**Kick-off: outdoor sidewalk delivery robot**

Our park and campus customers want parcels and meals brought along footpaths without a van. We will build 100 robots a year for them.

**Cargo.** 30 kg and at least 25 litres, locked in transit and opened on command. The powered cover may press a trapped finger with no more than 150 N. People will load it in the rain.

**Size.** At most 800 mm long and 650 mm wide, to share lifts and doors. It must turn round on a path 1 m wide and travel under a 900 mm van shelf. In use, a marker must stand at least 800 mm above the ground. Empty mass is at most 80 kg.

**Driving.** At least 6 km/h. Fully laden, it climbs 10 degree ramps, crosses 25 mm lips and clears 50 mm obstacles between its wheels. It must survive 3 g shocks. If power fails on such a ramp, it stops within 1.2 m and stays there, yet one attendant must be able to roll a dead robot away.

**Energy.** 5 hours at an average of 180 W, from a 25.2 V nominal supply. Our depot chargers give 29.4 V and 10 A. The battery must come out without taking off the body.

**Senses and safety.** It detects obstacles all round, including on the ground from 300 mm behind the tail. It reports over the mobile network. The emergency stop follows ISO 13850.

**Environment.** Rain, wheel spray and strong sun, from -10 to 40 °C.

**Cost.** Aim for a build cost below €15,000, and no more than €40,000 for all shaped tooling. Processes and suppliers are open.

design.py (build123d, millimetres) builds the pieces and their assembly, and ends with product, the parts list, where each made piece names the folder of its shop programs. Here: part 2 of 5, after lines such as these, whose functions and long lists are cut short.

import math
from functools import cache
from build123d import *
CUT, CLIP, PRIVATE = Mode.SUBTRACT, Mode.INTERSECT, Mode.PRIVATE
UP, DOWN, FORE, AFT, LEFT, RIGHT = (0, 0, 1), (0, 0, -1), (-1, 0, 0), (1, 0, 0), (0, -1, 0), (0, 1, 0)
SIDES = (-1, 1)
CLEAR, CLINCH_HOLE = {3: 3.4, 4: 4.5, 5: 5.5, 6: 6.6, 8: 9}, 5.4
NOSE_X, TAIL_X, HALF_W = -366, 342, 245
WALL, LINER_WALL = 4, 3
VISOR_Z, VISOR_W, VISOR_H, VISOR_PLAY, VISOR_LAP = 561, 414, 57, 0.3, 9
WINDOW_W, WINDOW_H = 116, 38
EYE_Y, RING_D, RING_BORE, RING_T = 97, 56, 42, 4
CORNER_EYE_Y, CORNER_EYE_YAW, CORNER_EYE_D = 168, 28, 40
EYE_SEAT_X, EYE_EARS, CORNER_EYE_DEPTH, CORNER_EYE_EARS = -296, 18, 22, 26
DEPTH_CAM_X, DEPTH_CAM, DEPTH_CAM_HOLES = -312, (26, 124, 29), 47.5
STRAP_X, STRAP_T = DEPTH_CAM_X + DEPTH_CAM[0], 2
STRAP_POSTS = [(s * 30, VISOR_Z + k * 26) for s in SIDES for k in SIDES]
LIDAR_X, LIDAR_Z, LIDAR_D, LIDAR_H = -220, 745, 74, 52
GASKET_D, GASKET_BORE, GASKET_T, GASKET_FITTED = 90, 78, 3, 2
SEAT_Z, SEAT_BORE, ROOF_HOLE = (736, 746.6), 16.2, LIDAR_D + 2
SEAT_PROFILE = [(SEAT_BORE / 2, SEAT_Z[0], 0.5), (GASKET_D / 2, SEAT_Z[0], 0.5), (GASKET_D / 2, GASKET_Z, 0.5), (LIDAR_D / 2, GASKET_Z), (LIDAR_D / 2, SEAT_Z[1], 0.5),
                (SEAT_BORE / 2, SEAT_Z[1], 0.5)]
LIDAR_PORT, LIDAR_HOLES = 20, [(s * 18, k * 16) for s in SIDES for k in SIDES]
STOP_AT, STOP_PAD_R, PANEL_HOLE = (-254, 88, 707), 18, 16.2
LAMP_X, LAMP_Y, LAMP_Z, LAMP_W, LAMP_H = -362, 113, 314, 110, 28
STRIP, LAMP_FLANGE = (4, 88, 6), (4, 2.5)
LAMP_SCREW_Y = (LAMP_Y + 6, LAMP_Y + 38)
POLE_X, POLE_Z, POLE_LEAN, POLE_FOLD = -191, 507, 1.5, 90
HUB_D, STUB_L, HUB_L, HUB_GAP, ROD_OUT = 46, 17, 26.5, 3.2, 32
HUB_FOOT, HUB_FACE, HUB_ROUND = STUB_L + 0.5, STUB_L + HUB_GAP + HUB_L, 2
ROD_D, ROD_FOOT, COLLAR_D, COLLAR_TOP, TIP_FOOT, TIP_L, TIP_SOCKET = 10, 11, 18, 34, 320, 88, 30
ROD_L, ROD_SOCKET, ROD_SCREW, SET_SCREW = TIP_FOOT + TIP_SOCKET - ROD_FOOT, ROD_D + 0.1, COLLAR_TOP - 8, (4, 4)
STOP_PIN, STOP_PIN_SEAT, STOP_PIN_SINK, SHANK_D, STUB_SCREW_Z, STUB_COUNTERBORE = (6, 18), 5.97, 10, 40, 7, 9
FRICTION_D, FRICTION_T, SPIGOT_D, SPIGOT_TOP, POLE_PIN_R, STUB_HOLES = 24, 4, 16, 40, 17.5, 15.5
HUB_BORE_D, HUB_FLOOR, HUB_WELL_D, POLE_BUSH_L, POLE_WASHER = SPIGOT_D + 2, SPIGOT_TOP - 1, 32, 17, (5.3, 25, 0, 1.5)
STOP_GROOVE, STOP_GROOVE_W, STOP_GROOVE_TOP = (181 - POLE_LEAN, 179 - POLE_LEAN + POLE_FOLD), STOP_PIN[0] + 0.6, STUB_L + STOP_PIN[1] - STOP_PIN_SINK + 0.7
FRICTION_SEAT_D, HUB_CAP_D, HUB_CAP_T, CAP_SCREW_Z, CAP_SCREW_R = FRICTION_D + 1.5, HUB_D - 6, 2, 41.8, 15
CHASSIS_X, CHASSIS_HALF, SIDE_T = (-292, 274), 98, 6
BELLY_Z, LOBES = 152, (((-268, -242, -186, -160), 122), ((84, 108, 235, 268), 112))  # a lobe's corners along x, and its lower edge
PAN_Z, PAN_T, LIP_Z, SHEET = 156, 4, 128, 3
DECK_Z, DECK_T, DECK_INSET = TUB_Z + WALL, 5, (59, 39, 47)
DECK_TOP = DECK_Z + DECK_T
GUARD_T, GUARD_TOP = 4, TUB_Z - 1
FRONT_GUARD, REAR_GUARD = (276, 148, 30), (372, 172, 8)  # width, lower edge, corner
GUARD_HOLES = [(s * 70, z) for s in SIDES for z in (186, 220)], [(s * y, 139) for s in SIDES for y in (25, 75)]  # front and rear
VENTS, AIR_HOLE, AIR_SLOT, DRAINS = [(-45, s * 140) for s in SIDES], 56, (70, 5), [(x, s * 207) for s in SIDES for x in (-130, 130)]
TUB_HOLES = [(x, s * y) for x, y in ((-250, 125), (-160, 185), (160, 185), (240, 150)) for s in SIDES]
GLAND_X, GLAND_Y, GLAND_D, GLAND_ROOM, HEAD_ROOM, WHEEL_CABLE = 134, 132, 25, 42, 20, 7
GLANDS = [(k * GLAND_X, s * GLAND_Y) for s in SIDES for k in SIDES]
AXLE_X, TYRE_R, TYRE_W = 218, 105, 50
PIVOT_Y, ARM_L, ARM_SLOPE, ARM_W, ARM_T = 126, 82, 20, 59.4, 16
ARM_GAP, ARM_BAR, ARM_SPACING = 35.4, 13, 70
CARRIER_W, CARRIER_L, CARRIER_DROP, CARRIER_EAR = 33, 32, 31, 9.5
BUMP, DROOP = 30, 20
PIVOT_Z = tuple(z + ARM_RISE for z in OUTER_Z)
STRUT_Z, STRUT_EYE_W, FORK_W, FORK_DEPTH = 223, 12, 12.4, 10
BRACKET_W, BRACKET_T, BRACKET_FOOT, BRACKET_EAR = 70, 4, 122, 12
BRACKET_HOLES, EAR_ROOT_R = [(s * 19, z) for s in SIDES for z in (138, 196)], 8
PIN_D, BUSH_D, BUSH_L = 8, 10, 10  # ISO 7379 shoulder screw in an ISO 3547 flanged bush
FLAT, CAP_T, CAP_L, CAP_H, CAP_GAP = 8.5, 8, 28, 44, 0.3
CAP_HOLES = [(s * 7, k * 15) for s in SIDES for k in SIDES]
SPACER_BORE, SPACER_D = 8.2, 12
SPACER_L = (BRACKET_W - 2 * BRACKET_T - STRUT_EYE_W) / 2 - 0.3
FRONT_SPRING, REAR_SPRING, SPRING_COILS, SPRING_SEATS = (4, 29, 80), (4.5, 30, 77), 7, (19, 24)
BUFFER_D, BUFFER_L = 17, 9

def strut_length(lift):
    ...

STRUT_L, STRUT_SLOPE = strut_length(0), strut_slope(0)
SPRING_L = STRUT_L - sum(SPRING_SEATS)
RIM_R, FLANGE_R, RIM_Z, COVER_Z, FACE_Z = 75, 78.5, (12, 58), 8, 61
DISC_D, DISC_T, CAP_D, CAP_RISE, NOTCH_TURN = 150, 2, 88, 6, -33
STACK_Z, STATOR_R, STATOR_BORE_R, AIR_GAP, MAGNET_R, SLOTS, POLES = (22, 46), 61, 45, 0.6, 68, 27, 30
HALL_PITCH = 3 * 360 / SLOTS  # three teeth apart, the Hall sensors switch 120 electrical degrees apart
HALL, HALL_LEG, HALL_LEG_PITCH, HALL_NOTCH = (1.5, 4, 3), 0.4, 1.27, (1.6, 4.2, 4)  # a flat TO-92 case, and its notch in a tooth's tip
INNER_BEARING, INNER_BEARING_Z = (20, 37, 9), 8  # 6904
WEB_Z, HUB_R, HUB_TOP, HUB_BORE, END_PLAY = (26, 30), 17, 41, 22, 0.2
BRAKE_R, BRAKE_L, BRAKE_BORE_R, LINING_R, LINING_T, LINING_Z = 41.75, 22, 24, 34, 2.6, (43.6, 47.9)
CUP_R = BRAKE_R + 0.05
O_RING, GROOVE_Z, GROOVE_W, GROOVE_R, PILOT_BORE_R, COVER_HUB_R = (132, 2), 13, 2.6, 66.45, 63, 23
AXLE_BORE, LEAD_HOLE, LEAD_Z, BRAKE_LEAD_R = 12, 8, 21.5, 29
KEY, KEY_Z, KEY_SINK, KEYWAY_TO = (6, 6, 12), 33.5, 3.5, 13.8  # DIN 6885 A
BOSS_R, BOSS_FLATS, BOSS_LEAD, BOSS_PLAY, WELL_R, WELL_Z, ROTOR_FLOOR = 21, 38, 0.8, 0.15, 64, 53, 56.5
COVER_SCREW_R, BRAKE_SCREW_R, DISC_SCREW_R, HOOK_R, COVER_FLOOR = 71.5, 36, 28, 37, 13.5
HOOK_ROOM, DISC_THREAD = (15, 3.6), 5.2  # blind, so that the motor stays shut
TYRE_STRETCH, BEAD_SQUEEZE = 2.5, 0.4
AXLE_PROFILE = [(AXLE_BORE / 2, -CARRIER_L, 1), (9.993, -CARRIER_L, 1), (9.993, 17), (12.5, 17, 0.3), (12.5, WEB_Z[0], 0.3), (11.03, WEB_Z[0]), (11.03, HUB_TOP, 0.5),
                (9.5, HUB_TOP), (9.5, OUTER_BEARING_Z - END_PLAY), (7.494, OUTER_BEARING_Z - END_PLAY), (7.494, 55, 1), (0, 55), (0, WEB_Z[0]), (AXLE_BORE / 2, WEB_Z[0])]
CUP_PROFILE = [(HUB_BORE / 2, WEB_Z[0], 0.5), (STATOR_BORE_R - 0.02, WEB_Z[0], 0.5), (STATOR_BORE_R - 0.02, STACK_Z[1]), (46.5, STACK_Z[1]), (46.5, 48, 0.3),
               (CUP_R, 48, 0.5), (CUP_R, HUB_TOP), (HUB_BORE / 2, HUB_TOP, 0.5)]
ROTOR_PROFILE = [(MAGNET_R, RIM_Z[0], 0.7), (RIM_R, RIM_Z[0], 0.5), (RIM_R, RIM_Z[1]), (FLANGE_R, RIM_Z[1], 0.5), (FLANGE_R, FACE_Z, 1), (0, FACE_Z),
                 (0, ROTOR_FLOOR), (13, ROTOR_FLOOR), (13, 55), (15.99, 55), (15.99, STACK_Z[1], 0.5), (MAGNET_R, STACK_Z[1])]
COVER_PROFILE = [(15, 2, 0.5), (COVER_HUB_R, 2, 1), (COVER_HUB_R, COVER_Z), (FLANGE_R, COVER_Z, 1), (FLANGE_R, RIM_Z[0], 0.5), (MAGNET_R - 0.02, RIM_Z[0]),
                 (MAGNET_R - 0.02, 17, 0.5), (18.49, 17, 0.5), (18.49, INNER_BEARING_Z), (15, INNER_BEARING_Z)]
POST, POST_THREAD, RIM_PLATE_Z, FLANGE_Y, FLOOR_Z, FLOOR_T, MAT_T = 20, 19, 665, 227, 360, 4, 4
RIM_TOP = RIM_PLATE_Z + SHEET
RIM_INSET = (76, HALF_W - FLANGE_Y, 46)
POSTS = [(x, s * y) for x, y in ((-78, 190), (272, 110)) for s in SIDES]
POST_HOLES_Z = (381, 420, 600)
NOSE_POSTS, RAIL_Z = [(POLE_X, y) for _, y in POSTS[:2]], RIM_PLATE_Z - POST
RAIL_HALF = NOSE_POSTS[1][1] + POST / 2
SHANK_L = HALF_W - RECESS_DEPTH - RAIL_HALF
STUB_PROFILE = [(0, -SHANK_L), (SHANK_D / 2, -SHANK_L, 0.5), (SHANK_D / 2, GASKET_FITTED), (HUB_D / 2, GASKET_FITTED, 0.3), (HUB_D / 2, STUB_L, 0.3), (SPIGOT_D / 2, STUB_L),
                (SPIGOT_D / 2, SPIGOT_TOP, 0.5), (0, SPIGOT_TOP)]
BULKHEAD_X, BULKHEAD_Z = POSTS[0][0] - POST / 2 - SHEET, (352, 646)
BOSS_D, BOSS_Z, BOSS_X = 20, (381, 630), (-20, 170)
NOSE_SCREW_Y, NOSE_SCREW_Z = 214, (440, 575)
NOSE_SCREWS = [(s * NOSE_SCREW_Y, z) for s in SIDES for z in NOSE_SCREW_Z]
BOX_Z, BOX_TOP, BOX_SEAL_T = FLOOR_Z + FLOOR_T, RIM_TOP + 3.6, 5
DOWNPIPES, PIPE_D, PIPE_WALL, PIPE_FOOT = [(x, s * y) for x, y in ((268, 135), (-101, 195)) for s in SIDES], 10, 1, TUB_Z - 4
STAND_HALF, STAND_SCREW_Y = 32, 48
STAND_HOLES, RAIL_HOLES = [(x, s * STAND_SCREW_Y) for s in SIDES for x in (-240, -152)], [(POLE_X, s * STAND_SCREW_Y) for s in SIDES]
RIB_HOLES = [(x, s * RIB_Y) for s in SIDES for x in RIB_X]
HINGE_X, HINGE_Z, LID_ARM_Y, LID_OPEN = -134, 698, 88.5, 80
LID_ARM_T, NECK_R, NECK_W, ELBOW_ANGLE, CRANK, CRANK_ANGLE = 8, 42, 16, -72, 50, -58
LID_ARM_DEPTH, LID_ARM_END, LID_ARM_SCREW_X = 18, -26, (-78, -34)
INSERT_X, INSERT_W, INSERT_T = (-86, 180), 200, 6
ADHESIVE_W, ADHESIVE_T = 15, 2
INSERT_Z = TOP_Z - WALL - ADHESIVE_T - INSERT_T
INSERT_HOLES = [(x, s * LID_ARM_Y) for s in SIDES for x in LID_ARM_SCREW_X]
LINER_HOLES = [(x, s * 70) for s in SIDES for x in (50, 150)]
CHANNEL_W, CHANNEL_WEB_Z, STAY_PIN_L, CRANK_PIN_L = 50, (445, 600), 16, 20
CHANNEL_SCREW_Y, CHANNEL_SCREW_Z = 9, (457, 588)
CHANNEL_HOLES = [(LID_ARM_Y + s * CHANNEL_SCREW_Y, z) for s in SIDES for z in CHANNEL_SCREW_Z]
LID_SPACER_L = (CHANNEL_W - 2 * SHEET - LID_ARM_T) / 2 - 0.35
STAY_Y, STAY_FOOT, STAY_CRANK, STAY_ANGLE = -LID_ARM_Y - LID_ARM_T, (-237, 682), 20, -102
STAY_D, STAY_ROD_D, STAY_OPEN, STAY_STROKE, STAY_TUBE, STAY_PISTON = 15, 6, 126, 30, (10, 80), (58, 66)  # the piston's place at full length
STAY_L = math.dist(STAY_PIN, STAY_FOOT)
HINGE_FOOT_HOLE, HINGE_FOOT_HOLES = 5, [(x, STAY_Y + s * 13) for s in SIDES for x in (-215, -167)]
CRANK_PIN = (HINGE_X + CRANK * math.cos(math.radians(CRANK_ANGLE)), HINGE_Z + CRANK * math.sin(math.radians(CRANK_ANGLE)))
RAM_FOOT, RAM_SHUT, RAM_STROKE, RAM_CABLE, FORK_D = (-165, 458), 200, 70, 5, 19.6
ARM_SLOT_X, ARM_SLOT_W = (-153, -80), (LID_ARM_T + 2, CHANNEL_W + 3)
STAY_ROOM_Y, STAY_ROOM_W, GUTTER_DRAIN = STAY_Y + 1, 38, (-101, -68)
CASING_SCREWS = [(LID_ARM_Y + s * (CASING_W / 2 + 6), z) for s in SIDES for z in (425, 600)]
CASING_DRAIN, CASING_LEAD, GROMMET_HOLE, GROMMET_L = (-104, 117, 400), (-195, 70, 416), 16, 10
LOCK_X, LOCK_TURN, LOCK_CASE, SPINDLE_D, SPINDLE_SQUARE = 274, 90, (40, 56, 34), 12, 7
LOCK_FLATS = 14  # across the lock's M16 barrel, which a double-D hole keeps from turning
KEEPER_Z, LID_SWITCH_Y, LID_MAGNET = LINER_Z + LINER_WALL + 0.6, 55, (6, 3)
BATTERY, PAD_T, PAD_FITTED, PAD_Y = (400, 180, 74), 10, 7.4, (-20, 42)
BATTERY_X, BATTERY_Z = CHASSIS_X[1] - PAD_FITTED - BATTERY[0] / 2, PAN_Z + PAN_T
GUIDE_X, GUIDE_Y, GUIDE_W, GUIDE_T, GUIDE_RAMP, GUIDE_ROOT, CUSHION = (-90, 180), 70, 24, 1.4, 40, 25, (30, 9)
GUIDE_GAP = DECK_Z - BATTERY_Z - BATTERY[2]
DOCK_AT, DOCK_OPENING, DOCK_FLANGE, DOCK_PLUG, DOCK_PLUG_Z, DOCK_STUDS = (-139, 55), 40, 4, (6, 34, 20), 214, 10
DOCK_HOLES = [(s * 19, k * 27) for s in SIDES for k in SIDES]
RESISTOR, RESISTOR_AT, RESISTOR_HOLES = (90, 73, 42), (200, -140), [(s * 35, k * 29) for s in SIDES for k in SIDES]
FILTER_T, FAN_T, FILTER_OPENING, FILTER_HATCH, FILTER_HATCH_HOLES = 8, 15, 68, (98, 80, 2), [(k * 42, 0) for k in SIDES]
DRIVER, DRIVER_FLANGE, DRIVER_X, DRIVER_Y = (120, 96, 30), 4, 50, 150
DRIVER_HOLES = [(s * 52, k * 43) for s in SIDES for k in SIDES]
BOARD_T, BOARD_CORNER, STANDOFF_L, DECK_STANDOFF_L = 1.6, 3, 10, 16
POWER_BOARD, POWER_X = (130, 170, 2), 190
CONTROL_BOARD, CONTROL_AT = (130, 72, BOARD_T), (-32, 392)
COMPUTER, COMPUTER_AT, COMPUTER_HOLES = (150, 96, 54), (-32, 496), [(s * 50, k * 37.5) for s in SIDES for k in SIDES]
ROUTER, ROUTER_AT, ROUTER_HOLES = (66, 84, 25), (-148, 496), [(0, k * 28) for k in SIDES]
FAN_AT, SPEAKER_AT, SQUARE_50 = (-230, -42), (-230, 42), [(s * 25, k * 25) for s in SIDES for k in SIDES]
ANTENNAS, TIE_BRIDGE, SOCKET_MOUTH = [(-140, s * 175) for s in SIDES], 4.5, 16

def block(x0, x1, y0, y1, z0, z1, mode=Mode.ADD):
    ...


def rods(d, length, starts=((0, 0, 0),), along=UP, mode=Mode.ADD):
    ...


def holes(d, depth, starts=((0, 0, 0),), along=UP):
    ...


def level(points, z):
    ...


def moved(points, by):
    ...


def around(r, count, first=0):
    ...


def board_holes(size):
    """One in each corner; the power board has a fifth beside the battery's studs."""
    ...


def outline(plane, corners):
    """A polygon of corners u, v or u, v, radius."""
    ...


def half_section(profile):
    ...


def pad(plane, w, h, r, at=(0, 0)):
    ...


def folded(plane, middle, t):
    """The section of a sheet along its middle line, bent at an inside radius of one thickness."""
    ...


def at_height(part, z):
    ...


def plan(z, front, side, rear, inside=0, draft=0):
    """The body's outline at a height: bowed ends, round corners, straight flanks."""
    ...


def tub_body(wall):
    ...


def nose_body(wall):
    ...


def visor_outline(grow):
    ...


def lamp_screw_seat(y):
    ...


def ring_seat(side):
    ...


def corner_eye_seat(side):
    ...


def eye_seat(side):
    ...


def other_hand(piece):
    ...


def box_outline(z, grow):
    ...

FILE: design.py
def make_cargo_mat():
    with BuildPart() as p:
        extrude(box_outline(BOX_Z + LINER_WALL, -35), MAT_T)
    return p.part


@cache
def make_left_optics_carrier():
    skin, back, ring, eye, corner = nose_body(WALL), nose_body(WALL + 3), ring_seat(-1), eye_seat(-1), corner_eye_seat(-1)
    posts = [(STRAP_X, y, z) for y, z in STRAP_POSTS if y < 0]
    with BuildPart() as p:
        extrude(visor_outline(VISOR_LAP), 120)
        add(back, mode=CUT)
        extrude(pad(Plane.YZ.offset(DEPTH_CAM_X), DEPTH_CAM[1] + 6, WINDOW_H + 6, 5, (0, VISOR_Z)), -30)
        rods(9, 60, posts, FORE)
        rods(RING_D + 6, 12, [ring.offset(-2.5).origin], ring.z_dir)
        rods(46, 40, [eye.origin], eye.z_dir)
        extrude(pad(corner, CORNER_EYE_D + 6, 2 * CORNER_EYE_EARS + 10, CORNER_EYE_D), 40)
        add(skin, mode=CLIP)
        split(bisect_by=Plane.XZ.offset(0.2), keep=Keep.TOP)
        extrude(pad(Plane.YZ.offset(DEPTH_CAM_X), WINDOW_W, WINDOW_H, 3, (0, VISOR_Z)), -30, mode=CUT)
        # Ribs on the window's sill break up glare
        for k in range(3):
            block(DEPTH_CAM_X - 4 * k - 1, DEPTH_CAM_X - 4 * k - 2.5, -0.2, 4 - WINDOW_W / 2, VISOR_Z - WINDOW_H / 2, VISOR_Z - WINDOW_H / 2 + 1.2)
        holes(RING_D + 0.6, 12, [ring.origin], ring.z_dir)
        with Locations(eye.offset(2)):
            Cone(8.5, RING_BORE / 2, 14, align=(Align.CENTER, Align.CENTER, Align.MIN), mode=CUT)
        holes(RING_BORE, 20, [eye.offset(16).origin], eye.z_dir)
        holes(17, 2, [eye.origin], eye.z_dir)
        holes(CORNER_EYE_D + 0.6, 40, [corner.origin], corner.z_dir)
        holes(5, 30, [ring.from_local_coords((0, -(RING_D + RING_BORE) / 4, 1))], -ring.z_dir)
        holes(2.3, 8, posts, FORE)
        for seat, ears in ((eye, EYE_EARS), (corner, CORNER_EYE_EARS)):
            holes(2.3, 8, [seat.from_local_coords((0, k * ears, 0)) for k in SIDES], seat.z_dir)
    return p.part


def make_right_optics_carrier():
    return other_hand(make_left_optics_carrier())


def make_camera_plate():
    with BuildPart() as p:
        extrude(pad(Plane.YZ.offset(STRAP_X), 112, 64, 10, (0, VISOR_Z)), STRAP_T)
        extrude(pad(Plane.YZ.offset(STRAP_X), 40, 24, 6, (0, VISOR_Z)), STRAP_T, mode=CUT)
        holes(3.8, STRAP_T, [(STRAP_X, y, z) for y, z in STRAP_POSTS], AFT)
        holes(CLEAR[4], STRAP_T, [(STRAP_X, s * DEPTH_CAM_HOLES, VISOR_Z) for s in SIDES], AFT)
    return p.part


@cache
def make_left_lamp_housing():
    tub, seats = tub_body(0), [lamp_screw_seat(-y) for y in LAMP_SCREW_Y]
    rim, proud = LAMP_FLANGE
    with BuildPart() as flange:
        extrude(pad(Plane.YZ.offset(LAMP_X), LAMP_W + 2 * rim, LAMP_H + 2 * rim, 7 + rim, (-LAMP_Y, LAMP_Z)), 60)
        add(Pos(-proud, 0) * tub, mode=CLIP)
    with BuildPart() as p:
        extrude(pad(Plane.YZ.offset(LAMP_X), LAMP_W, LAMP_H, 7, (-LAMP_Y, LAMP_Z)), 60)
        fillet(p.faces().sort_by(Axis.X)[0].edges(), 2.5)
        foot = LAMP_Z - LAMP_H / 2
        extrude(outline(Plane.XZ.offset(LAMP_Y + 22), [(LAMP_X + 8, foot + 2), (LAMP_X + 14, foot - 16, 5), (LAMP_X + 60, foot - 22), (LAMP_X + 60, foot + 2)]), 22, dir=LEFT)
        add(flange.part)
        add(tub, mode=CUT)
        extrude(pad(Plane.YZ.offset(LAMP_X), STRIP[1] + 0.6, STRIP[2] + 0.6, 1, (-LAMP_Y, LAMP_Z)), STRIP[0] - 0.5, mode=CUT)
        holes(6, 40, [(LAMP_X, 20 - LAMP_Y, LAMP_Z)], AFT)
        for seat in seats:
            holes(2.3, 14, [seat.origin], seat.z_dir)
    return p.part


def make_right_lamp_housing():
    return other_hand(make_left_lamp_housing())


# Flag pole, with z outward from the cheek and y along the rod

def make_pole_stub():
    # Its shank passes clear through the cheek and is bolted to the nose's upright
    with BuildPart() as p:
        revolve(half_section(STUB_PROFILE), Axis.Z)
        holes(5, 13, [(0, 0, SPIGOT_TOP)], DOWN)
        holes(CLEAR[5], STUB_L + SHANK_L, stub_holes(STUB_L), DOWN)
        holes(STUB_COUNTERBORE, STUB_L, stub_holes(STUB_SCREW_Z))
        holes(STOP_PIN_SEAT, STOP_PIN_SINK + 1, [(-POLE_PIN_R, 0, STUB_L)], DOWN)
    return p.part


def stub_holes(z):
    return [(0, s * STUB_HOLES, z) for s in SIDES]


def make_pole_gasket():
    return ring(SHANK_D, HUB_D, 0, GASKET_T)


def stop_groove():
    with BuildSketch(Plane.XY.offset(STOP_GROOVE_TOP), mode=PRIVATE) as sketch:
        SlotArc(Edge.make_circle(POLE_PIN_R, start_angle=STOP_GROOVE[0], end_angle=STOP_GROOVE[1]), STOP_GROOVE_W)
    return sketch.sketch


def make_pole_hub():
    # Stronger than the rod, which bends at a pull of 130 N and is changed by its set screw
    with BuildPart() as p:
        rods(HUB_D, HUB_FACE - HUB_FOOT, [(0, 0, HUB_FOOT)])
        fillet(at_height(p, HUB_FACE), HUB_ROUND)
        rods(COLLAR_D, COLLAR_TOP, [(0, 0, ROD_OUT)], RIGHT)
        holes(ROD_SOCKET, COLLAR_TOP, [(0, ROD_FOOT, ROD_OUT)], RIGHT)
        holes(SET_SCREW[0], COLLAR_D / 2, [(0, ROD_SCREW, ROD_OUT)])
        # Seats of the friction washer, the bush and the cap, the cap's set screw underneath, and the groove in which the stop pin runs
        holes(FRICTION_SEAT_D, HUB_GAP, [(0, 0, STUB_L)])
        holes(HUB_BORE_D, HUB_FACE)
        holes(HUB_WELL_D, HUB_L, [(0, 0, HUB_FLOOR)])
        holes(HUB_CAP_D, HUB_CAP_T, [(0, 0, HUB_FACE)], DOWN)
        holes(SET_SCREW[0], HUB_D, [(0, 0, CAP_SCREW_Z)], LEFT)
        extrude(stop_groove(), -STOP_GROOVE_TOP, mode=CUT)
    return p.part


def make_pole_hub_cap():
    # A set screw enters the groove of its spigot. With that backed out and the cap lifted by its notch, hub and stub unscrew and the nose comes off
    r, spigot, bore, seat, foot = HUB_CAP_D / 2 - 0.2, HUB_WELL_D / 2 - 0.2, POLE_WASHER[1] / 2 + 0.5, HUB_FACE - HUB_CAP_T, HUB_FLOOR + 0.3
    with BuildPart() as p:
        revolve(half_section([(0, HUB_FACE), (r, HUB_FACE), (r, seat), (CAP_SCREW_R, seat), (CAP_SCREW_R, foot + 0.9), (spigot, foot + 0.1), (spigot, foot), (bore, foot), (bore, seat), (0, seat)]), Axis.Z)
        block(-2.5, 2.5, -r, 1.2 - r, seat, HUB_FACE, CUT)
    return p.part


def make_pole_rod():
    with BuildPart() as p:
        rods(ROD_D, ROD_L)
    return p.part


def make_pole_tip():
    with BuildPart() as p:
        revolve(half_section([(ROD_D / 2 + 0.15, 0, 0.4), (7, 0, 0.5), (8.5, TIP_L - 3), (9.5, TIP_L - 3), (9.5, TIP_L, 0.5), (0, TIP_L),
                              (0, TIP_SOCKET), (ROD_D / 2 + 0.15, TIP_SOCKET)]), Axis.Z)
    return p.part


def make_friction_washer():
    # Squeezed by a fifth, it holds about 2.5 N m; the pole's weight at 3 g asks 0.6
    with BuildPart() as p:
        rods(FRICTION_D, FRICTION_T)
        holes(SPIGOT_D + 0.6, FRICTION_T)
    return p.part


# Chassis

def make_side_plate():
    lobes = [(x, z, 8) for corners, low in LOBES for x, z in zip(corners, (BELLY_Z, low, low, BELLY_Z))]
    with BuildPart() as p:
        extrude(outline(Plane.XZ, [(CHASSIS_X[0], DECK_Z), (CHASSIS_X[0], BELLY_Z, 4), *lobes, (CHASSIS_X[1], BELLY_Z), (CHASSIS_X[1], DECK_Z)]), SIDE_T / 2, both=True)
        holes(6, SIDE_T, [(k * AXLE_X + x, -SIDE_T / 2, z) for k in SIDES for x, z in BRACKET_HOLES], RIGHT)
    return p.part


def make_belly_pan():
    # The rear end is bent down, so that the battery slides out behind the rear guard
    x0, x1, z = CHASSIS_X[0] + PAN_T / 2, CHASSIS_X[1] - PAN_T / 2, PAN_Z + PAN_T / 2
    with BuildPart() as p:
        extrude(folded(Plane.XZ, [(x0, DECK_Z), (x0, z), (x1, z), (x1, LIP_Z)], PAN_T), CHASSIS_HALF - SIDE_T, both=True)
        for x, along, points in zip(CHASSIS_X, (AFT, FORE), GUARD_HOLES):
            holes(4, PAN_T, [(x, y, z) for y, z in points], along)
        # Slots for cooling air, sound and drainage, set aft of the fan so that no spray runs straight up to it
        with BuildSketch(Plane.XY.offset(PAN_Z)), Locations((-165, 0)), GridLocations(10, 84, 3, 2):
            SlotOverall(*AIR_SLOT, rotation=90)
        extrude(amount=PAN_T, mode=CUT)
        extrude(pad(Plane.XY.offset(PAN_Z), FILTER_OPENING, FILTER_OPENING, 5, FAN_AT), PAN_T, mode=CUT)
        holes(4, PAN_T, level(moved(FILTER_HATCH_HOLES, FAN_AT), PAN_Z))
    return p.part


def make_filter_hatch():
    # The intake filter hangs under the deck, and is changed through this hatch
    with BuildPart() as p:
        extrude(pad(Plane.XY, *FILTER_HATCH[:2], 8), FILTER_HATCH[2])
        holes(4.8, FILTER_HATCH[2], level(FILTER_HATCH_HOLES, 0))
    return p.part


DECK_TAPS = [*TUB_HOLES, *[h for at in (FAN_AT, SPEAKER_AT, *VENTS) for h in moved(SQUARE_50, at)], *moved(DOCK_HOLES, DOCK_AT), *moved(RESISTOR_HOLES, RESISTOR_AT),
             *[h for s in SIDES for h in moved(DRIVER_HOLES, (DRIVER_X, s * DRIVER_Y))]]


def make_deck():
    with BuildPart() as p:
        extrude(plan(DECK_Z, *DECK_INSET), DECK_T, dir=UP)
        extrude(pad(Plane.XY.offset(DECK_Z), DOCK_OPENING, DOCK_OPENING, 3, DOCK_AT), DECK_T, mode=CUT)
        holes(AIR_HOLE, DECK_T, level([FAN_AT, SPEAKER_AT, *VENTS], DECK_Z))
        holes(GLAND_D, DECK_T, level(GLANDS, DECK_Z))
        holes(PIPE_D + 0.6, DECK_T, level([*DOWNPIPES, CASING_DRAIN[:2]], DECK_Z))
        holes(CLEAR[8], DECK_T, level(POSTS + NOSE_POSTS, DECK_Z))
        holes(4.2, DECK_T, level(moved(board_holes(POWER_BOARD), (POWER_X, 0)), DECK_Z))
        holes(4, DECK_T, level(DECK_TAPS, DECK_Z))
    return p.part


def guard(half, screws):
    with BuildPart() as p:
        extrude(outline(Plane.YZ, [*half, *[(-y, z, r) for y, z, r in half[::-1]]]), GUARD_T, dir=AFT)
        holes(4.8, GUARD_T, [(0, y, z) for y, z in screws], AFT)
    return p.part


def make_front_guard():
    width, foot, corner = FRONT_GUARD
    return guard([(width / 2, foot, corner), (width / 2, GUARD_TOP, 3)], GUARD_HOLES[0])


def make_rear_guard():
    (width, foot, corner), tongue = REAR_GUARD, CHASSIS_HALF - SIDE_T
    return guard([(tongue, LIP_Z, corner), (tongue, foot, corner), (width / 2, foot, corner), (width / 2, GUARD_TOP, 3)], GUARD_HOLES[1])


def make_battery_stop():
    with BuildPart() as p:
        extrude(pad(Plane.YZ, 2 * (CHASSIS_HALF - SIDE_T), DECK_Z - BATTERY_Z, 5, (0, (DECK_Z + BATTERY_Z) / 2)), PAN_T)
        extrude(pad(Plane.YZ, DOCK_OPENING + 2, 90, 4, (DOCK_AT[1], DECK_Z)), PAN_T, mode=CUT)
    return p.part


def make_battery_pad():
    with BuildPart() as p:
        extrude(pad(Plane.YZ, 80, 60, 6), PAD_T)
    return p.part


def make_battery_guide():
    # A springy tongue, bonded by its root. The pack slides in under its ramp, and a cushion presses it down: tunnel and case may be 1.5 out either way
    knee = CUSHION[0] / 2 + 2
    upper = [(-knee, GUIDE_T - GUIDE_GAP), (knee, GUIDE_T - GUIDE_GAP, 30), (knee + GUIDE_RAMP, 0, 30), (knee + GUIDE_RAMP + GUIDE_ROOT, 0)]
    with BuildPart() as p:
        extrude(outline(Plane.XZ, [*upper, *[(x, z - GUIDE_T, *r) for x, z, *r in upper[::-1]]]), GUIDE_W / 2, both=True)
    return p.part


def make_guide_cushion():
    # Closed-cell sponge, squeezed by 27 %: the four press with twice the pack's weight
    with BuildPart() as p:
        extrude(pad(Plane.XY, CUSHION[0], GUIDE_W, 2), CUSHION[1])
    return p.part


# Suspension

def make_suspension_bracket():
    x, web, tip, top = (BRACKET_W - BRACKET_T) / 2, CHASSIS_HALF + BRACKET_T / 2, PIVOT_Y + BRACKET_EAR, STRUT_Z + BRACKET_EAR
    foot, neck = PIVOT_Z[0] - BRACKET_EAR, PIVOT_Y - BRACKET_EAR
    with BuildPart() as p:
        extrude(folded(Plane.XY, [(-x, tip + 1), (-x, web), (x, web), (x, tip + 1)], BRACKET_T), top + 1, dir=UP)
        extrude(outline(Plane.YZ, [(CHASSIS_HALF - 1, top), (CHASSIS_HALF - 1, BRACKET_FOOT), (neck, BRACKET_FOOT, EAR_ROOT_R), (neck, foot, 6), (tip, foot, 10), (tip, top, 10)]),
                BRACKET_W, both=True, mode=CLIP)
        holes(PIN_D, BRACKET_W, [(-BRACKET_W / 2, PIVOT_Y, z) for z in (*PIVOT_Z, STRUT_Z)], AFT)
        holes(CLEAR[6], BRACKET_T, [(x, CHASSIS_HALF, z) for x, z in BRACKET_HOLES], RIGHT)
    return p.part


def arm_fork():
    return pad(Plane.XY, ARM_GAP, 2 * ARM_L, 8, (0, ARM_BAR + ARM_L))


def make_suspension_arm():
    with BuildPart() as p:
        extrude(pad(Plane.YZ, ARM_L + ARM_T, ARM_T, ARM_T, (ARM_L / 2, 0)), ARM_W / 2, both=True)
        extrude(arm_fork(), ARM_T, both=True, mode=CUT)
        holes(BUSH_D, ARM_W, [(-ARM_W / 2, 0, 0)], AFT)
        holes(PIN_D, ARM_W, [(-ARM_W / 2, ARM_L, 0)], AFT)
    return p.part


def carrier_outline():
    low, high, half, waist = -CARRIER_DROP, ARM_SPACING - CARRIER_DROP, CARRIER_L / 2, CAP_H / 2 + 3
    side = [(CARRIER_EAR, low - CARRIER_EAR, 8), (half, -waist, 8), (half, waist, 8), (CARRIER_EAR, high + CARRIER_EAR, 8)]
    return outline(Plane.YZ, [*side, *[(-y, z, r) for y, z, r in side[::-1]]])


def make_wheel_carrier():
    low, high, half = -CARRIER_DROP, ARM_SPACING - CARRIER_DROP, CARRIER_L / 2
    with BuildPart() as p:
        extrude(carrier_outline(), CARRIER_W / 2, both=True)
        block(FLAT - CAP_GAP, CARRIER_W, -CARRIER_L, CARRIER_L, -CAP_H / 2 - 0.5, CAP_H / 2 + 0.5, CUT)
        block(-FORK_W / 2, FORK_W / 2, -CARRIER_L, CARRIER_L, high - FORK_DEPTH, high + 20, CUT)
        holes(INNER_BEARING[0], CARRIER_L, [(0, -half, 0)], RIGHT)
        holes(BUSH_D, CARRIER_W, [(-CARRIER_W / 2, 0, z) for z in (low, high)], AFT)
        holes(5, 13, [(FLAT - CAP_GAP, y, z) for y, z in CAP_HOLES], FORE)
    return p.part


def make_axle_clamp():
    with BuildPart() as p:
        extrude(pad(Plane.XY, CAP_L, CAP_H, 2), CAP_T)
        with Locations(*level(CAP_HOLES, CAP_T)):
            CounterSinkHole(CLEAR[5] / 2, 5.6, counter_sink_angle=90)
    return p.part


def spacer(length):
    with BuildPart() as p:
        rods(SPACER_D, length)
        holes(SPACER_BORE, length)
    return p.part


def make_strut_spacer():
    return spacer(SPACER_L)


def strut_eye(z):
    rods(15, STRUT_EYE_W, [(-STRUT_EYE_W / 2, 0, z)], AFT)
    holes(PIN_D + 0.02, STRUT_EYE_W, [(-STRUT_EYE_W / 2, 0, z)], AFT)


PISTON_Z = (46, 50)


def make_damper_body():
    seat = SPRING_SEATS[0]
    floor, roof = PISTON_Z[0] + strut_length(BUMP) - STRUT_L, PISTON_Z[1] + strut_length(-DROOP) - STRUT_L
    with BuildPart() as p:
        revolve(half_section([(0, 5), (5, 5), (5, seat - 6), (10, seat - 6, 0.5), (10, seat + 3), (9, seat + 4), (9, roof + 3, 1), (4.05, roof + 3), (4.05, roof),
                              (6.55, roof), (6.55, floor), (0, floor)]), Axis.Z)
        strut_eye(0)
    return p.part


def make_damper_rod():
    seat = STRUT_L - SPRING_SEATS[1]
    with BuildPart() as p:
        revolve(half_section([(0, PISTON_Z[0]), (6.5, PISTON_Z[0]), (6.5, PISTON_Z[1]), (4, PISTON_Z[1]), (4, seat - 5), (9, seat - 5, 1), (9, seat), (15, seat),
                              (15, seat + 3, 1), (5, seat + 3), (5, STRUT_L - 5), (0, STRUT_L - 5)]), Axis.Z)
        strut_eye(STRUT_L)
    return p.part


def make_spring_collar():
    with BuildPart() as p:
        revolve(half_section([(10, -4), (15, -4, 1), (15, 0), (10, 0)]), Axis.Z)
        holes(3, 2.5, level(around(15, 6), -4))
    return p.part


def make_bump_buffer():
    # Takes the last third of the bump travel
    top = STRUT_L - SPRING_SEATS[1] - 5
    return ring(8, BUFFER_D, top - BUFFER_L, top)


def coil_spring(wire, outside, _):
    return ring(outside - 2 * wire, outside, 0, SPRING_L)


def make_coil_spring():
    return coil_spring(*FRONT_SPRING)


def make_rear_coil_spring():
    return coil_spring(*REAR_SPRING)


# Hub motor and wheel

def key_outline():
    return pad(Plane.YZ.offset(HUB_BORE / 2 - KEY_SINK), KEY[0], KEY[2], KEY[0], (0, KEY_Z))


def make_axle():
    with BuildPart() as p:
        revolve(half_section(AXLE_PROFILE), Axis.Z)
        block(FLAT, 15, -15, 15, -(CARRIER_L + CAP_L) / 2 - 0.2, (CAP_L - CARRIER_L) / 2 + 0.2, CUT)
        holes(LEAD_HOLE, 30, [(-15, 0, LEAD_Z)], AFT)
        extrude(key_outline(), KEY[1], mode=CUT)
    return p.part


def make_key():
    with BuildPart() as p:
        extrude(key_outline(), KEY[1])
    return p.part


def make_stator_carrier():
    with BuildPart() as p:
        revolve(half_section(CUP_PROFILE), Axis.Z)
        revolve(half_section([(HUB_R, WEB_Z[1]), (CUP_R, WEB_Z[1]), (CUP_R, HUB_TOP), (HUB_R, HUB_TOP)]), Axis.Z, mode=CUT)
        block(0, KEYWAY_TO, -KEY[0] / 2, KEY[0] / 2, WEB_Z[0], HUB_TOP, CUT)
        holes(CLEAR[4], 6, level(around(BRAKE_SCREW_R, 3, 30), WEB_Z[0]))
        holes(10, 6, [(-BRAKE_LEAD_R, 0, WEB_Z[0])])
    return p.part


def boss_section(z, grow=0):
    with BuildSketch(Plane.XY.offset(z), mode=PRIVATE) as sketch:
        Circle(BOSS_R + grow)
        RegularPolygon(BOSS_FLATS / 2 + grow, 6, major_radius=False, mode=CLIP)
    return sketch.sketch


def make_rotor_shell():
    with BuildPart() as p:
        revolve(half_section(ROTOR_PROFILE), Axis.Z)
        with BuildSketch(Plane.XY.offset(STACK_Z[1])):
            Circle(WELL_R)
            add(boss_section(0), mode=CUT)
        extrude(amount=WELL_Z - STACK_Z[1], mode=CUT)
        chamfer(at_height(p, STACK_Z[1]).filter_by(lambda e: abs(math.hypot((e @ 0).X, (e @ 0).Y) - BOSS_R) < 0.01), BOSS_LEAD)
        holes(4, 10, level(around(COVER_SCREW_R, 6), RIM_Z[0]))
        holes(4, DISC_THREAD, level(around(DISC_SCREW_R, 3), FACE_Z), DOWN)
        holes(*HOOK_ROOM, level(around(HOOK_R, 3, 60), FACE_Z), DOWN)
    return p.part

def make_motor_cover():
    with BuildPart() as p:
        revolve(half_section(COVER_PROFILE), Axis.Z)
        for r0, r1, z0, z1 in ((COVER_HUB_R, PILOT_BORE_R, COVER_FLOOR, STACK_Z[0]), (GROOVE_R, MAGNET_R, GROOVE_Z, GROOVE_Z + GROOVE_W)):
            revolve(half_section([(r0, z0), (r1, z0), (r1, z1), (r0, z1)]), Axis.Z, mode=CUT)
        holes(CLEAR[4], 5, level(around(COVER_SCREW_R, 6), COVER_Z))
    return p.part


def make_cover_o_ring():
    bore, cord = O_RING
    with BuildPart() as p:
        Torus((bore + cord) / 2, cord / 2)
    return p.part


def make_wheel_disc():
    with BuildPart() as p:
        with BuildSketch(Plane.XY.offset(FACE_Z)):
            Circle(DISC_D / 2)
            with Locations((DISC_D / 2, 0)):
                Circle(6, mode=CUT)
            with PolarLocations(DISC_SCREW_R, 3):
                Circle(CLEAR[4] / 2, mode=CUT)
            with PolarLocations(HOOK_R - 1, 3, 60):
                RectangleRounded(4, 13, 0.5, mode=CUT)
        extrude(amount=DISC_T)
    return p.part


def make_wheel_cap():
    foot, r, catch = FACE_Z + DISC_T, CAP_D / 2, HOOK_R + 0.9
    top = foot + CAP_RISE
    with BuildPart(mode=PRIVATE) as hook:
        extrude(outline(Plane.XZ, [(catch - 1.3, top - 1), (catch - 1.3, FACE_Z - 3.1), (catch - 0.2, FACE_Z - 3.1), (catch + 0.85, FACE_Z - 0.75),
                                   (catch, FACE_Z + 0.1), (catch, top - 1)]), 6, both=True)
    with BuildPart() as p:
        revolve(outline(Plane.XZ, [(0, top), (r - 1, top, 4), (r, foot), (r - 2, foot), (r - 2.7, top - 1.8, 2), (0, top - 1.8)]), Axis.Z)
        with PolarLocations(0, 3, 60):
            add(hook.part)
    return p.part


def make_tyre():
    mid, half, bead = sum(RIM_Z) / 2, TYRE_W / 2, (RIM_Z[1] - RIM_Z[0]) / 2 + BEAD_SQUEEZE
    bore = RIM_R - TYRE_STRETCH
    wall = [(FLANGE_R + 0.5, half - 1.5), (87, half), (95.5, half - 4), (102, half - 12)]
    with BuildPart(mode=PRIVATE) as sipe:
        for s in SIDES:
            extrude(outline(Plane.XZ.rotated((0, 0, 2.5 * s)), [(103.3, mid + s * 5), (100, mid + s * 14.5), (94, mid + s * 21), (94, mid + s * 28), (110, mid + s * 28), (110, mid + s * 5)]), 0.6, both=True)
    with BuildPart() as p:
        with BuildSketch(Plane.XZ):
            with BuildLine():
                Spline(*[(r, mid - z) for r, z in wall], (TYRE_R, mid), *[(r, mid + z) for r, z in wall[::-1]])
                Polyline((wall[0][0], mid + wall[0][1]), (wall[0][0], mid + bead), (bore, mid + bead), (bore, mid - bead), (wall[0][0], mid - bead), (wall[0][0], mid - wall[0][1]))
            make_face()
            with Locations(*[(r, mid + s * z) for s in SIDES for r, z in ((106.8, 5), (103.3, 14.5))]):
                Rectangle(8, 1.5, mode=CUT)
        revolve(axis=Axis.Z)
        with PolarLocations(0, 36):
            add(sipe.part, mode=CUT)
    return p.part


def ring(bore, outside, z0, z1):
    with BuildPart() as p:
        rods(outside, z1 - z0, [(0, 0, z0)])
        holes(bore, z1 - z0, [(0, 0, z0)])
    return p.part


def hall_seats():
    return PolarLocations(STATOR_R - HALL_NOTCH[0], 3, -HALL_PITCH, 3 * HALL_PITCH)


@cache
def make_stator():
    # A stack of insulated electrical steel laminations; three teeth are notched for the Hall sensors
    with BuildPart() as p:
        with BuildSketch(Plane.XY.offset(STACK_Z[0])):
            Circle(STATOR_R)
            Circle(STATOR_R - 1.5, mode=CUT)
            with PolarLocations(STATOR_R, SLOTS, 180 / SLOTS):
                Rectangle(6, 2, mode=CUT)
            with PolarLocations(STATOR_R - 7, SLOTS):
                Rectangle(12, 5.5)
            Circle(STATOR_BORE_R + 4)
            Circle(STATOR_BORE_R, mode=CUT)
        extrude(amount=STACK_Z[1] - STACK_Z[0])
        with Locations((0, 0, STACK_Z[0])), hall_seats():
            Box(2 * HALL_NOTCH[0], *HALL_NOTCH[1:], align=(Align.MIN, Align.CENTER, Align.MIN), mode=CUT)
    return p.part


def make_winding():
    stack = STACK_Z[1] - STACK_Z[0]
    with BuildPart(mode=PRIVATE) as coil:
        with BuildSketch(Plane.YZ.offset(STATOR_BORE_R + 4.5)), Locations((0, sum(STACK_Z) / 2)):
            RectangleRounded(11, stack + 7, 3)
            Rectangle(5.5, stack, mode=CUT)
        extrude(amount=9.5)
    with BuildPart() as p:
        add(ring(102, 108, STACK_Z[0] - 4, STACK_Z[0] - 2))
        with PolarLocations(0, SLOTS):
            add(coil.part)
    return p.part


def make_hall_board():
    # The Hall sensors stand on their legs, bonded in the teeth's notches, and face the magnets; the encoder's chip faces its ring
    top, tip = STACK_Z[0] - 4, STACK_Z[0] + HALL_NOTCH[2]
    with BuildPart(mode=PRIVATE) as sensor:
        Box(*HALL, align=(Align.MIN, Align.CENTER, Align.MAX))
        with Locations((HALL[0] / 2, 0)), GridLocations(0, HALL_LEG_PITCH, 1, 3):
            Box(HALL_LEG, HALL_LEG, tip - top, align=(Align.CENTER, Align.CENTER, Align.MAX))
    with BuildPart() as p:
        revolve(outline(Plane.XZ.rotated((0, 0, -45)), [(46, top), (46, top - BOARD_T), (STATOR_R, top - BOARD_T), (STATOR_R, top)]), Axis.Z, 90)
        with Locations((0, 0, tip)), hall_seats():
            add(sensor.part)
        with Locations((0, 0, top - BOARD_T - 0.5)), PolarLocations(51, 1, 13):
            Box(5, 6, 1)
    return p.part


def make_magnet_ring():
    with BuildPart() as p:
        with BuildSketch(Plane.XY.offset(STACK_Z[0])):
            Circle(MAGNET_R - 0.03)
            Circle(STATOR_R + AIR_GAP + 3, mode=CUT)
            with PolarLocations(STATOR_R + AIR_GAP + 2, POLES):
                Rectangle(4, 11.5)
        extrude(amount=STACK_Z[1] - STACK_Z[0])
    return p.part


def make_brake():
    z, gaps = WEB_Z[1], [(low - 0.1, low + LINING_T + 0.1) for low in LINING_Z[::-1]]
    bore = [corner for low, high in gaps for corner in ((BRAKE_BORE_R, high), (LINING_R + 1, high), (LINING_R + 1, low), (BRAKE_BORE_R, low))]
    with BuildPart() as p:
        revolve(half_section([(BRAKE_BORE_R, z), (BRAKE_R, z, 0.5), (BRAKE_R, z + BRAKE_L, 0.5), (BRAKE_BORE_R, z + BRAKE_L), *bore]), Axis.Z)
        holes(4, 9, level(around(BRAKE_SCREW_R, 3, 30), z))
    return p.part


def make_brake_disc():
    # Two lined discs on a hub, whose hexagon takes the rotor's boss; its mouth is a cone
    top, mouth = WEB_Z[1] + BRAKE_L, BOSS_R + 1
    with BuildPart() as p:
        rods(2 * BRAKE_BORE_R - 0.8, top - LINING_Z[0], [(0, 0, LINING_Z[0])])
        rods(2 * LINING_R, LINING_T, [(0, 0, z) for z in LINING_Z])
        extrude(boss_section(LINING_Z[0], BOSS_PLAY), BRAKE_L, mode=CUT)
        revolve(half_section([(0, top), (mouth, top), (mouth - 4, top - 1.5), (0, top - 1.5)]), Axis.Z, mode=CUT)
    return p.part


def make_bearing_ring(size, outer):
    bore, outside, width = size
    race = bore + 0.32 * (outside - bore)
    return ring(race + 0.1, outside, 0, width) if outer else ring(bore, race, 0, width)


def make_shaft_seal():
    with BuildPart() as p:
        revolve(half_section([(11, 0), (15.15, 0, 0.3), (15.15, 5, 0.3), (13.8, 5), (13.8, 1.2), (11.6, 1.2), (11.6, 4), (9.7, 4), (9.7, 3)]), Axis.Z)
    return p.part


# Upper frame

def make_upright():
    length = RIM_PLATE_Z - DECK_TOP
    with BuildPart() as p:
        block(-POST / 2, POST / 2, -POST / 2, POST / 2, 0, length)
        holes(8, POST_THREAD)
        holes(8, POST_THREAD, [(0, 0, length)], DOWN)
        holes(5, POST, [(-POST / 2, 0, z - DECK_TOP) for z in POST_HOLES_Z], AFT)
    return p.part


def make_nose_upright():
    length = RAIL_Z - DECK_TOP
    with BuildPart() as p:
        block(-POST / 2, POST / 2, -POST / 2, POST / 2, 0, length)
        holes(8, POST_THREAD)
        holes(8, POST_THREAD, [(0, 0, length)], DOWN)
        holes(5, POST, pole_taps(), RIGHT)
    return p.part


def pole_taps():
    return [(0, -POST / 2, POLE_Z + y - DECK_TOP) for _, y, _ in stub_holes(0)]


def make_nose_rail():
    # Carries the rim frame's front, the roof and the lidar
    with BuildPart() as p:
        block(POLE_X - POST / 2, POLE_X + POST / 2, -RAIL_HALF, RAIL_HALF, RAIL_Z, RIM_PLATE_Z)
        holes(CLEAR[8], POST, level(NOSE_POSTS, RAIL_Z))
        holes(4, POST, level(RAIL_HOLES, RAIL_Z))
    return p.part


def on_bulkhead(y, z):
    return Plane(origin=(BULKHEAD_X, y, z), x_dir=LEFT, z_dir=FORE).location


def make_bulkhead():
    x = BULKHEAD_X + SHEET / 2
    through = lambda points: [(BULKHEAD_X, y, z) for y, z in points]
    with BuildPart() as p:
        extrude(pad(Plane.YZ.offset(BULKHEAD_X), 2 * NOSE_SCREW_Y + 20, BULKHEAD_Z[1] - BULKHEAD_Z[0], 5, (0, sum(BULKHEAD_Z) / 2)), SHEET)
        # A return flange stiffens the top edge between the uprights
        top, half = BULKHEAD_Z[1] - SHEET / 2, POSTS[1][1] - POST
        block(x - SHEET, x + SHEET, -half - 4, half + 4, top - 8, top + SHEET, CUT)
        extrude(folded(Plane.XZ, [(x, top - 20), (x, top), (x + 22, top)], SHEET), half, both=True)
        holes(CLEAR[5], SHEET, through([(y, z) for _, y in POSTS[:2] for z in POST_HOLES_Z[1:]]), AFT)
        holes(CLEAR[4], SHEET, through(moved(COMPUTER_HOLES, COMPUTER_AT) + moved(ROUTER_HOLES, ROUTER_AT) + CHANNEL_HOLES), AFT)
        holes(4.2, SHEET, through(moved(board_holes(CONTROL_BOARD), CONTROL_AT)), AFT)
        holes(CLEAR[5], SHEET, through(NOSE_SCREWS), AFT)
        holes(3.8, SHEET, through(CASING_SCREWS), AFT)
    return p.part


def reliefs(z, points):
    with BuildSketch(Plane.XY.offset(z), mode=PRIVATE) as sketch:
        with Locations(*[Pos(x, y) * Rot(0, 0, turn) for x, y, turn in points]):
            SlotOverall(20, 4)
    return sketch.sketch


def make_cargo_floor():
    x0, x1, z, y, bend = POSTS[0][0] + POST / 2, POSTS[2][0] - POST / 2, FLOOR_Z + FLOOR_T / 2, FLANGE_Y - FLOOR_T / 2, 2 * FLOOR_T
    foot = Plane.XY.offset(FLOOR_Z)
    with BuildPart() as p:
        extrude(pad(foot, x1 - x0 - 2 * bend - 4, 2 * (FLANGE_Y - bend - 2), 8, ((x0 + x1) / 2, 0)), FLOOR_T)
        extrude(folded(Plane.YZ.offset(BOSS_X[0] - 20), [(-y, BOSS_Z[0] + 11), (-y, z), (y, z), (y, BOSS_Z[0] + 11)], FLOOR_T), BOSS_X[1] - BOSS_X[0] + 40, dir=AFT)
        for (_, post_y), x in zip(POSTS, (x0 + FLOOR_T / 2,) * 2 + (x1 - FLOOR_T / 2,) * 2):
            extrude(folded(Plane.XZ.offset(post_y), [(x, POST_HOLES_Z[0] + 10), (x, z), (100, z)], FLOOR_T), 18, both=True)
            holes(6, FLOOR_T, [(x - FLOOR_T / 2, -post_y, POST_HOLES_Z[0])], AFT)
        holes(CLEAR[5], 2 * FLANGE_Y, [(x, -FLANGE_Y, BOSS_Z[0]) for x in BOSS_X], RIGHT)
        # With the box lifted out, the drivers and the fuses come out through these
        for s in SIDES:
            extrude(pad(foot, DRIVER[0] + 4, DRIVER[1] + 6, 5, (DRIVER_X, s * DRIVER_Y)), FLOOR_T, mode=CUT)
        extrude(pad(foot, 120, 166, 6, (POWER_X + 28, 0)), FLOOR_T, mode=CUT)
    return p.part


RIM_NUTS = HINGE_FOOT_HOLES + STAND_HOLES


def make_rim_frame():
    top, y, z = Plane.XY.offset(RIM_PLATE_Z), FLANGE_Y - SHEET / 2, RIM_PLATE_Z + SHEET / 2
    x0, x1 = BOSS_X[0] - 20, BOSS_X[1] + 20
    with BuildPart() as p:
        extrude(plan(RIM_PLATE_Z, *RIM_INSET), SHEET, dir=UP)
        block(x0, x1, -HALF_W, HALF_W, RIM_PLATE_Z, RIM_TOP, CUT)
        extrude(folded(Plane.YZ.offset(x0), [(-y, BOSS_Z[1] - 11), (-y, z), (y, z), (y, BOSS_Z[1] - 11)], SHEET), x1 - x0, dir=AFT)
        extrude(reliefs(RIM_PLATE_Z, [(x, s * FLANGE_Y, 90) for s in SIDES for x in (x0 - 2, x1 + 2)]), SHEET, mode=CUT)
        extrude(box_outline(RIM_PLATE_Z, 3), SHEET, mode=CUT)
        for s, width in zip(SIDES, ARM_SLOT_W):
            extrude(pad(top, ARM_SLOT_X[1] - ARM_SLOT_X[0], width, 3, (sum(ARM_SLOT_X) / 2, s * LID_ARM_Y)), SHEET, mode=CUT)
        extrude(pad(top, 40, STAY_ROOM_W, 3, (ARM_SLOT_X[0] + 20, STAY_ROOM_Y)), SHEET, mode=CUT)
        holes(PIPE_D - 2 * PIPE_WALL, SHEET, level([GUTTER_DRAIN], RIM_PLATE_Z))
        extrude(pad(top, 36, 50, 8, (STOP_AT[0] + 2, STOP_AT[1])), SHEET, mode=CUT)
        holes(30, SHEET, [(LIDAR_X, 0, RIM_PLATE_Z)])
        holes(14, SHEET, level(ANTENNAS, RIM_PLATE_Z))
        holes(CLEAR[8], SHEET, level(POSTS + NOSE_POSTS, RIM_PLATE_Z))
        holes(CLEAR[5], SHEET, level(RAIL_HOLES + RIB_HOLES, RIM_PLATE_Z))
        holes(PIPE_D + 0.2, SHEET, level(DOWNPIPES, RIM_PLATE_Z))
        holes(PANEL_HOLE, SHEET, [(LOCK_X, LID_SWITCH_Y, RIM_PLATE_Z)])
        with BuildSketch(top), Locations((LOCK_X, 0)):
            Circle(PANEL_HOLE / 2)
            Rectangle(LOCK_FLATS + 0.3, 2 * PANEL_HOLE, mode=CLIP)
        extrude(amount=SHEET, mode=CUT)
        holes(CLINCH_HOLE, SHEET, level(RIM_NUTS, RIM_PLATE_Z))
        holes(CLEAR[5], 2 * FLANGE_Y, [(x, -FLANGE_Y, BOSS_Z[1]) for x in BOSS_X], RIGHT)
    return p.part


def make_lidar_stand():
    y, foot, top, tip = STAND_HALF - SHEET / 2, RIM_TOP + SHEET / 2, SEAT_Z[0] - SHEET / 2, STAND_SCREW_Y + 10
    x0, x1, x2 = LIDAR_X - 28, LIDAR_X + 28, STAND_HOLES[-1][0] + 8
    with BuildPart() as p:
        extrude(folded(Plane.YZ.offset(x0), [(-tip, foot), (-y, foot), (-y, top), (y, top), (y, foot), (tip, foot)], SHEET), x2 - x0, dir=AFT)
        extrude(outline(Plane.XZ, [(x1, LIDAR_Z), (x1, RIM_TOP + 30, 8), (x2 + 1, RIM_TOP + 30), (x2 + 1, LIDAR_Z)]), tip, both=True, mode=CUT)
        holes(LIDAR_PORT, SHEET, [(LIDAR_X, 0, top - SHEET / 2)])
        holes(CLEAR[3], SHEET, level(moved(LIDAR_HOLES, (LIDAR_X, 0)), top - SHEET / 2))
        holes(CLEAR[5], SHEET, level(STAND_HOLES + RAIL_HOLES, RIM_TOP))
    return p.part


def make_lidar_seat():
    # The lidar stands on metal, centred by its boss; the roof drops over it onto a gasket on this flange
    with BuildPart() as p:
        revolve(half_section(SEAT_PROFILE), Axis.Z)
        holes(CLEAR[3], SEAT_Z[1] - SEAT_Z[0], level(LIDAR_HOLES, SEAT_Z[0]))
    return p.part


def make_lidar_gasket():
    return ring(GASKET_BORE, GASKET_D, 0, GASKET_T)


# Lid drive

def make_lid_arm():
    # A gooseneck that swings round the roof's edge; the actuator pushes on the right one's bend, and the stay on the left one's lug
    elbow, crank, lug = around(NECK_R, 1, ELBOW_ANGLE)[0], around(CRANK, 1, CRANK_ANGLE)[0], around(STAY_CRANK, 1, STAY_ANGLE)[0]
    front, top = NECK_R - NECK_W / 2, INSERT_Z - HINGE_Z
    with BuildPart() as p:
        with BuildSketch(Plane.XZ):
            SlotCenterPoint((elbow[0] / 2, elbow[1] / 2), elbow, NECK_W)
            SlotArc(Edge.make_circle(NECK_R, start_angle=ELBOW_ANGLE, end_angle=-3), NECK_W)
            SlotCenterPoint((lug[0] / 2, lug[1] / 2), lug, NECK_W)
            with Locations((0, 0), crank):
                Circle(BUSH_D)
            with Locations((front + 0.5, top)):
                RectangleRounded(LID_ARM_END - HINGE_X - front, LID_ARM_DEPTH, 2, align=(Align.MIN, Align.MAX))
            with Locations((0, 0), crank):
                Circle(BUSH_D / 2, mode=CUT)
            with Locations(lug):
                Circle(PIN_D / 2, mode=CUT)
        extrude(amount=LID_ARM_T / 2, both=True)
        holes(CLEAR[4], LID_ARM_DEPTH, [(x - HINGE_X, 0, top) for x in LID_ARM_SCREW_X], DOWN)
    return p.part


def insert_outline(plane, inset=0):
    return pad(plane, INSERT_X[1] - INSERT_X[0] - 2 * inset, INSERT_W - 2 * inset, 6, (sum(INSERT_X) / 2, 0))


def make_lid_insert():
    foot = Plane.XY.offset(INSERT_Z)
    with BuildPart() as p:
        extrude(insert_outline(foot), INSERT_T)
        extrude(pad(foot, 150, 100, 20, (65, 0)), INSERT_T, mode=CUT)
        holes(4, INSERT_T, level(INSERT_HOLES + LINER_HOLES, INSERT_Z))
    return p.part


def make_lid_adhesive():
    # An elastic bead round the insert's rim, on primed faces, lets the black skin grow in the sun over the aluminium
    top = INSERT_Z + INSERT_T
    with BuildPart() as p:
        extrude(insert_outline(Plane.XY.offset(top)), ADHESIVE_T)
        extrude(insert_outline(Plane.XY.offset(top), ADHESIVE_W), ADHESIVE_T, mode=CUT)
        holes(CLEAR[4], ADHESIVE_T, level(INSERT_HOLES, top))
    return p.part


def make_hinge_bracket():
    # A channel that holds both the left hinge pin and the stay's foot, so that the stay's thrust stays within it
    y, floor, top, chin = (CHANNEL_W - SHEET) / 2, RIM_TOP + SHEET / 2, HINGE_Z + 10, HINGE_Z - 10
    front, back, nose, brow = STAY_FOOT[0] - 12, ARM_SLOT_X[0] - 3, HINGE_X + 10, STAY_FOOT[1] + 10
    wall = [(front, RIM_PLATE_Z), (back, RIM_PLATE_Z), (back, chin - 10, 4), (back + 10, chin, 4), (nose, chin, 8), (nose, top, 8), (HINGE_X - 16, top, 10), (front, brow, 8)]
    with BuildPart() as p:
        extrude(folded(Plane.YZ.offset(front - 1), moved([(-y, top + 1), (-y, floor), (y, floor), (y, top + 1)], (STAY_Y, 0)), SHEET), nose - front + 2, dir=AFT)
        extrude(outline(Plane.XZ.offset(-STAY_Y), wall), CHANNEL_W, both=True, mode=CLIP)
        holes(PIN_D, CHANNEL_W, [(x, STAY_Y - CHANNEL_W / 2, z) for x, z in ((HINGE_X, HINGE_Z), STAY_FOOT)], RIGHT)
        holes(HINGE_FOOT_HOLE, SHEET, level(HINGE_FOOT_HOLES, RIM_TOP))
    return p.part


def stay_eye(z, reach, width):
    extrude(pad(Plane.XZ, STAY_D - 1, STAY_D - 1 + abs(reach), STAY_D, (0, z + reach / 2)), width / 2, both=True)
    holes(PIN_D + 0.1, width, [(0, -width / 2, z)], RIGHT)


def make_stay_tube():
    (foot, mouth), r, rod, end = STAY_TUBE, STAY_D / 2, STAY_ROD_D / 2 + 0.05, STAY_PISTON[1]
    floor = STAY_PISTON[0] - STAY_STROKE
    with BuildPart() as p:
        revolve(half_section([(0, foot), (r, foot, 1.5), (r, mouth, 1.5), (rod, mouth), (rod, end), (r - 1, end), (r - 1, floor), (0, floor)]), Axis.Z)
        stay_eye(0, 10, LID_ARM_T)
    return p.part


def make_stay_rod():
    (foot, top), piston, r = (z - STAY_OPEN + STAY_L for z in STAY_PISTON), STAY_D / 2 - 1.05, STAY_ROD_D / 2
    with BuildPart() as p:
        revolve(half_section([(0, foot), (piston, foot), (piston, top), (r, top), (r, STAY_L - 8), (0, STAY_L - 8)]), Axis.Z)
        stay_eye(STAY_L, -8, LID_ARM_T - 1)
    return p.part


@cache
def make_left_drive_bracket():
    # The two brackets form a channel. Each holds both the hinge pin and the actuator's foot, so that the thrust stays within it.
    y, web, (low, high), (foot_x, foot_z) = (CHANNEL_W - SHEET) / 2, BULKHEAD_X - SHEET / 2, CHANNEL_WEB_Z, RAM_FOOT
    tip, back, top = foot_x - 12, BULKHEAD_X - 3 * SHEET, HINGE_Z + 11
    wall = [(BULKHEAD_X + 1, low), (BULKHEAD_X + 1, high), (back, high, 2), (CRANK_PIN[0], CRANK_PIN[1]), (HINGE_X + 10, top, 8), (HINGE_X - 16, top, 10),
            (HINGE_X - 16, foot_z + 50, 20), (tip, foot_z + 12, 8), (tip, low, 10)]
    with BuildPart() as p:
        extrude(folded(Plane.XY.offset(low), [(tip - 1, -y), (web, -y), (web, -1)], SHEET), top - low + 1, dir=UP)
        extrude(outline(Plane.XZ, wall), CHANNEL_W, both=True, mode=CLIP)
        holes(22, CHANNEL_W, [(CRANK_PIN[0], -CHANNEL_W / 2, CRANK_PIN[1])], RIGHT)
        holes(PIN_D, CHANNEL_W, [(x, -CHANNEL_W / 2, z) for x, z in ((HINGE_X, HINGE_Z), RAM_FOOT)], RIGHT)
        holes(CLINCH_HOLE, SHEET, [(BULKHEAD_X, -CHANNEL_SCREW_Y, z) for z in CHANNEL_SCREW_Z], FORE)
    return p.part


def make_right_drive_bracket():
    return other_hand(make_left_drive_bracket())


def make_lid_spacer():
    return spacer(LID_SPACER_L)


def make_actuator_body():
    with BuildPart() as p:
        extrude(pad(Plane.XZ, 18, 38, 18, (0, 10)), LID_ARM_T / 2, both=True)
        extrude(pad(Plane.XY.offset(20), 74, 38, 14, (-18, 0)), 32)
        rods(28, RAM_SHUT - 86, [(0, 0, 52)])
        rods(34, 68, [(-36, 0, 52)])
        holes(18.1, RAM_SHUT, [(0, 0, 62)])
        holes(22.1, RAM_STROKE + 12, [(0, 0, 62)])
        holes(PIN_D + 0.1, LID_ARM_T, [(0, -LID_ARM_T / 2, 0)], RIGHT)
    return p.part
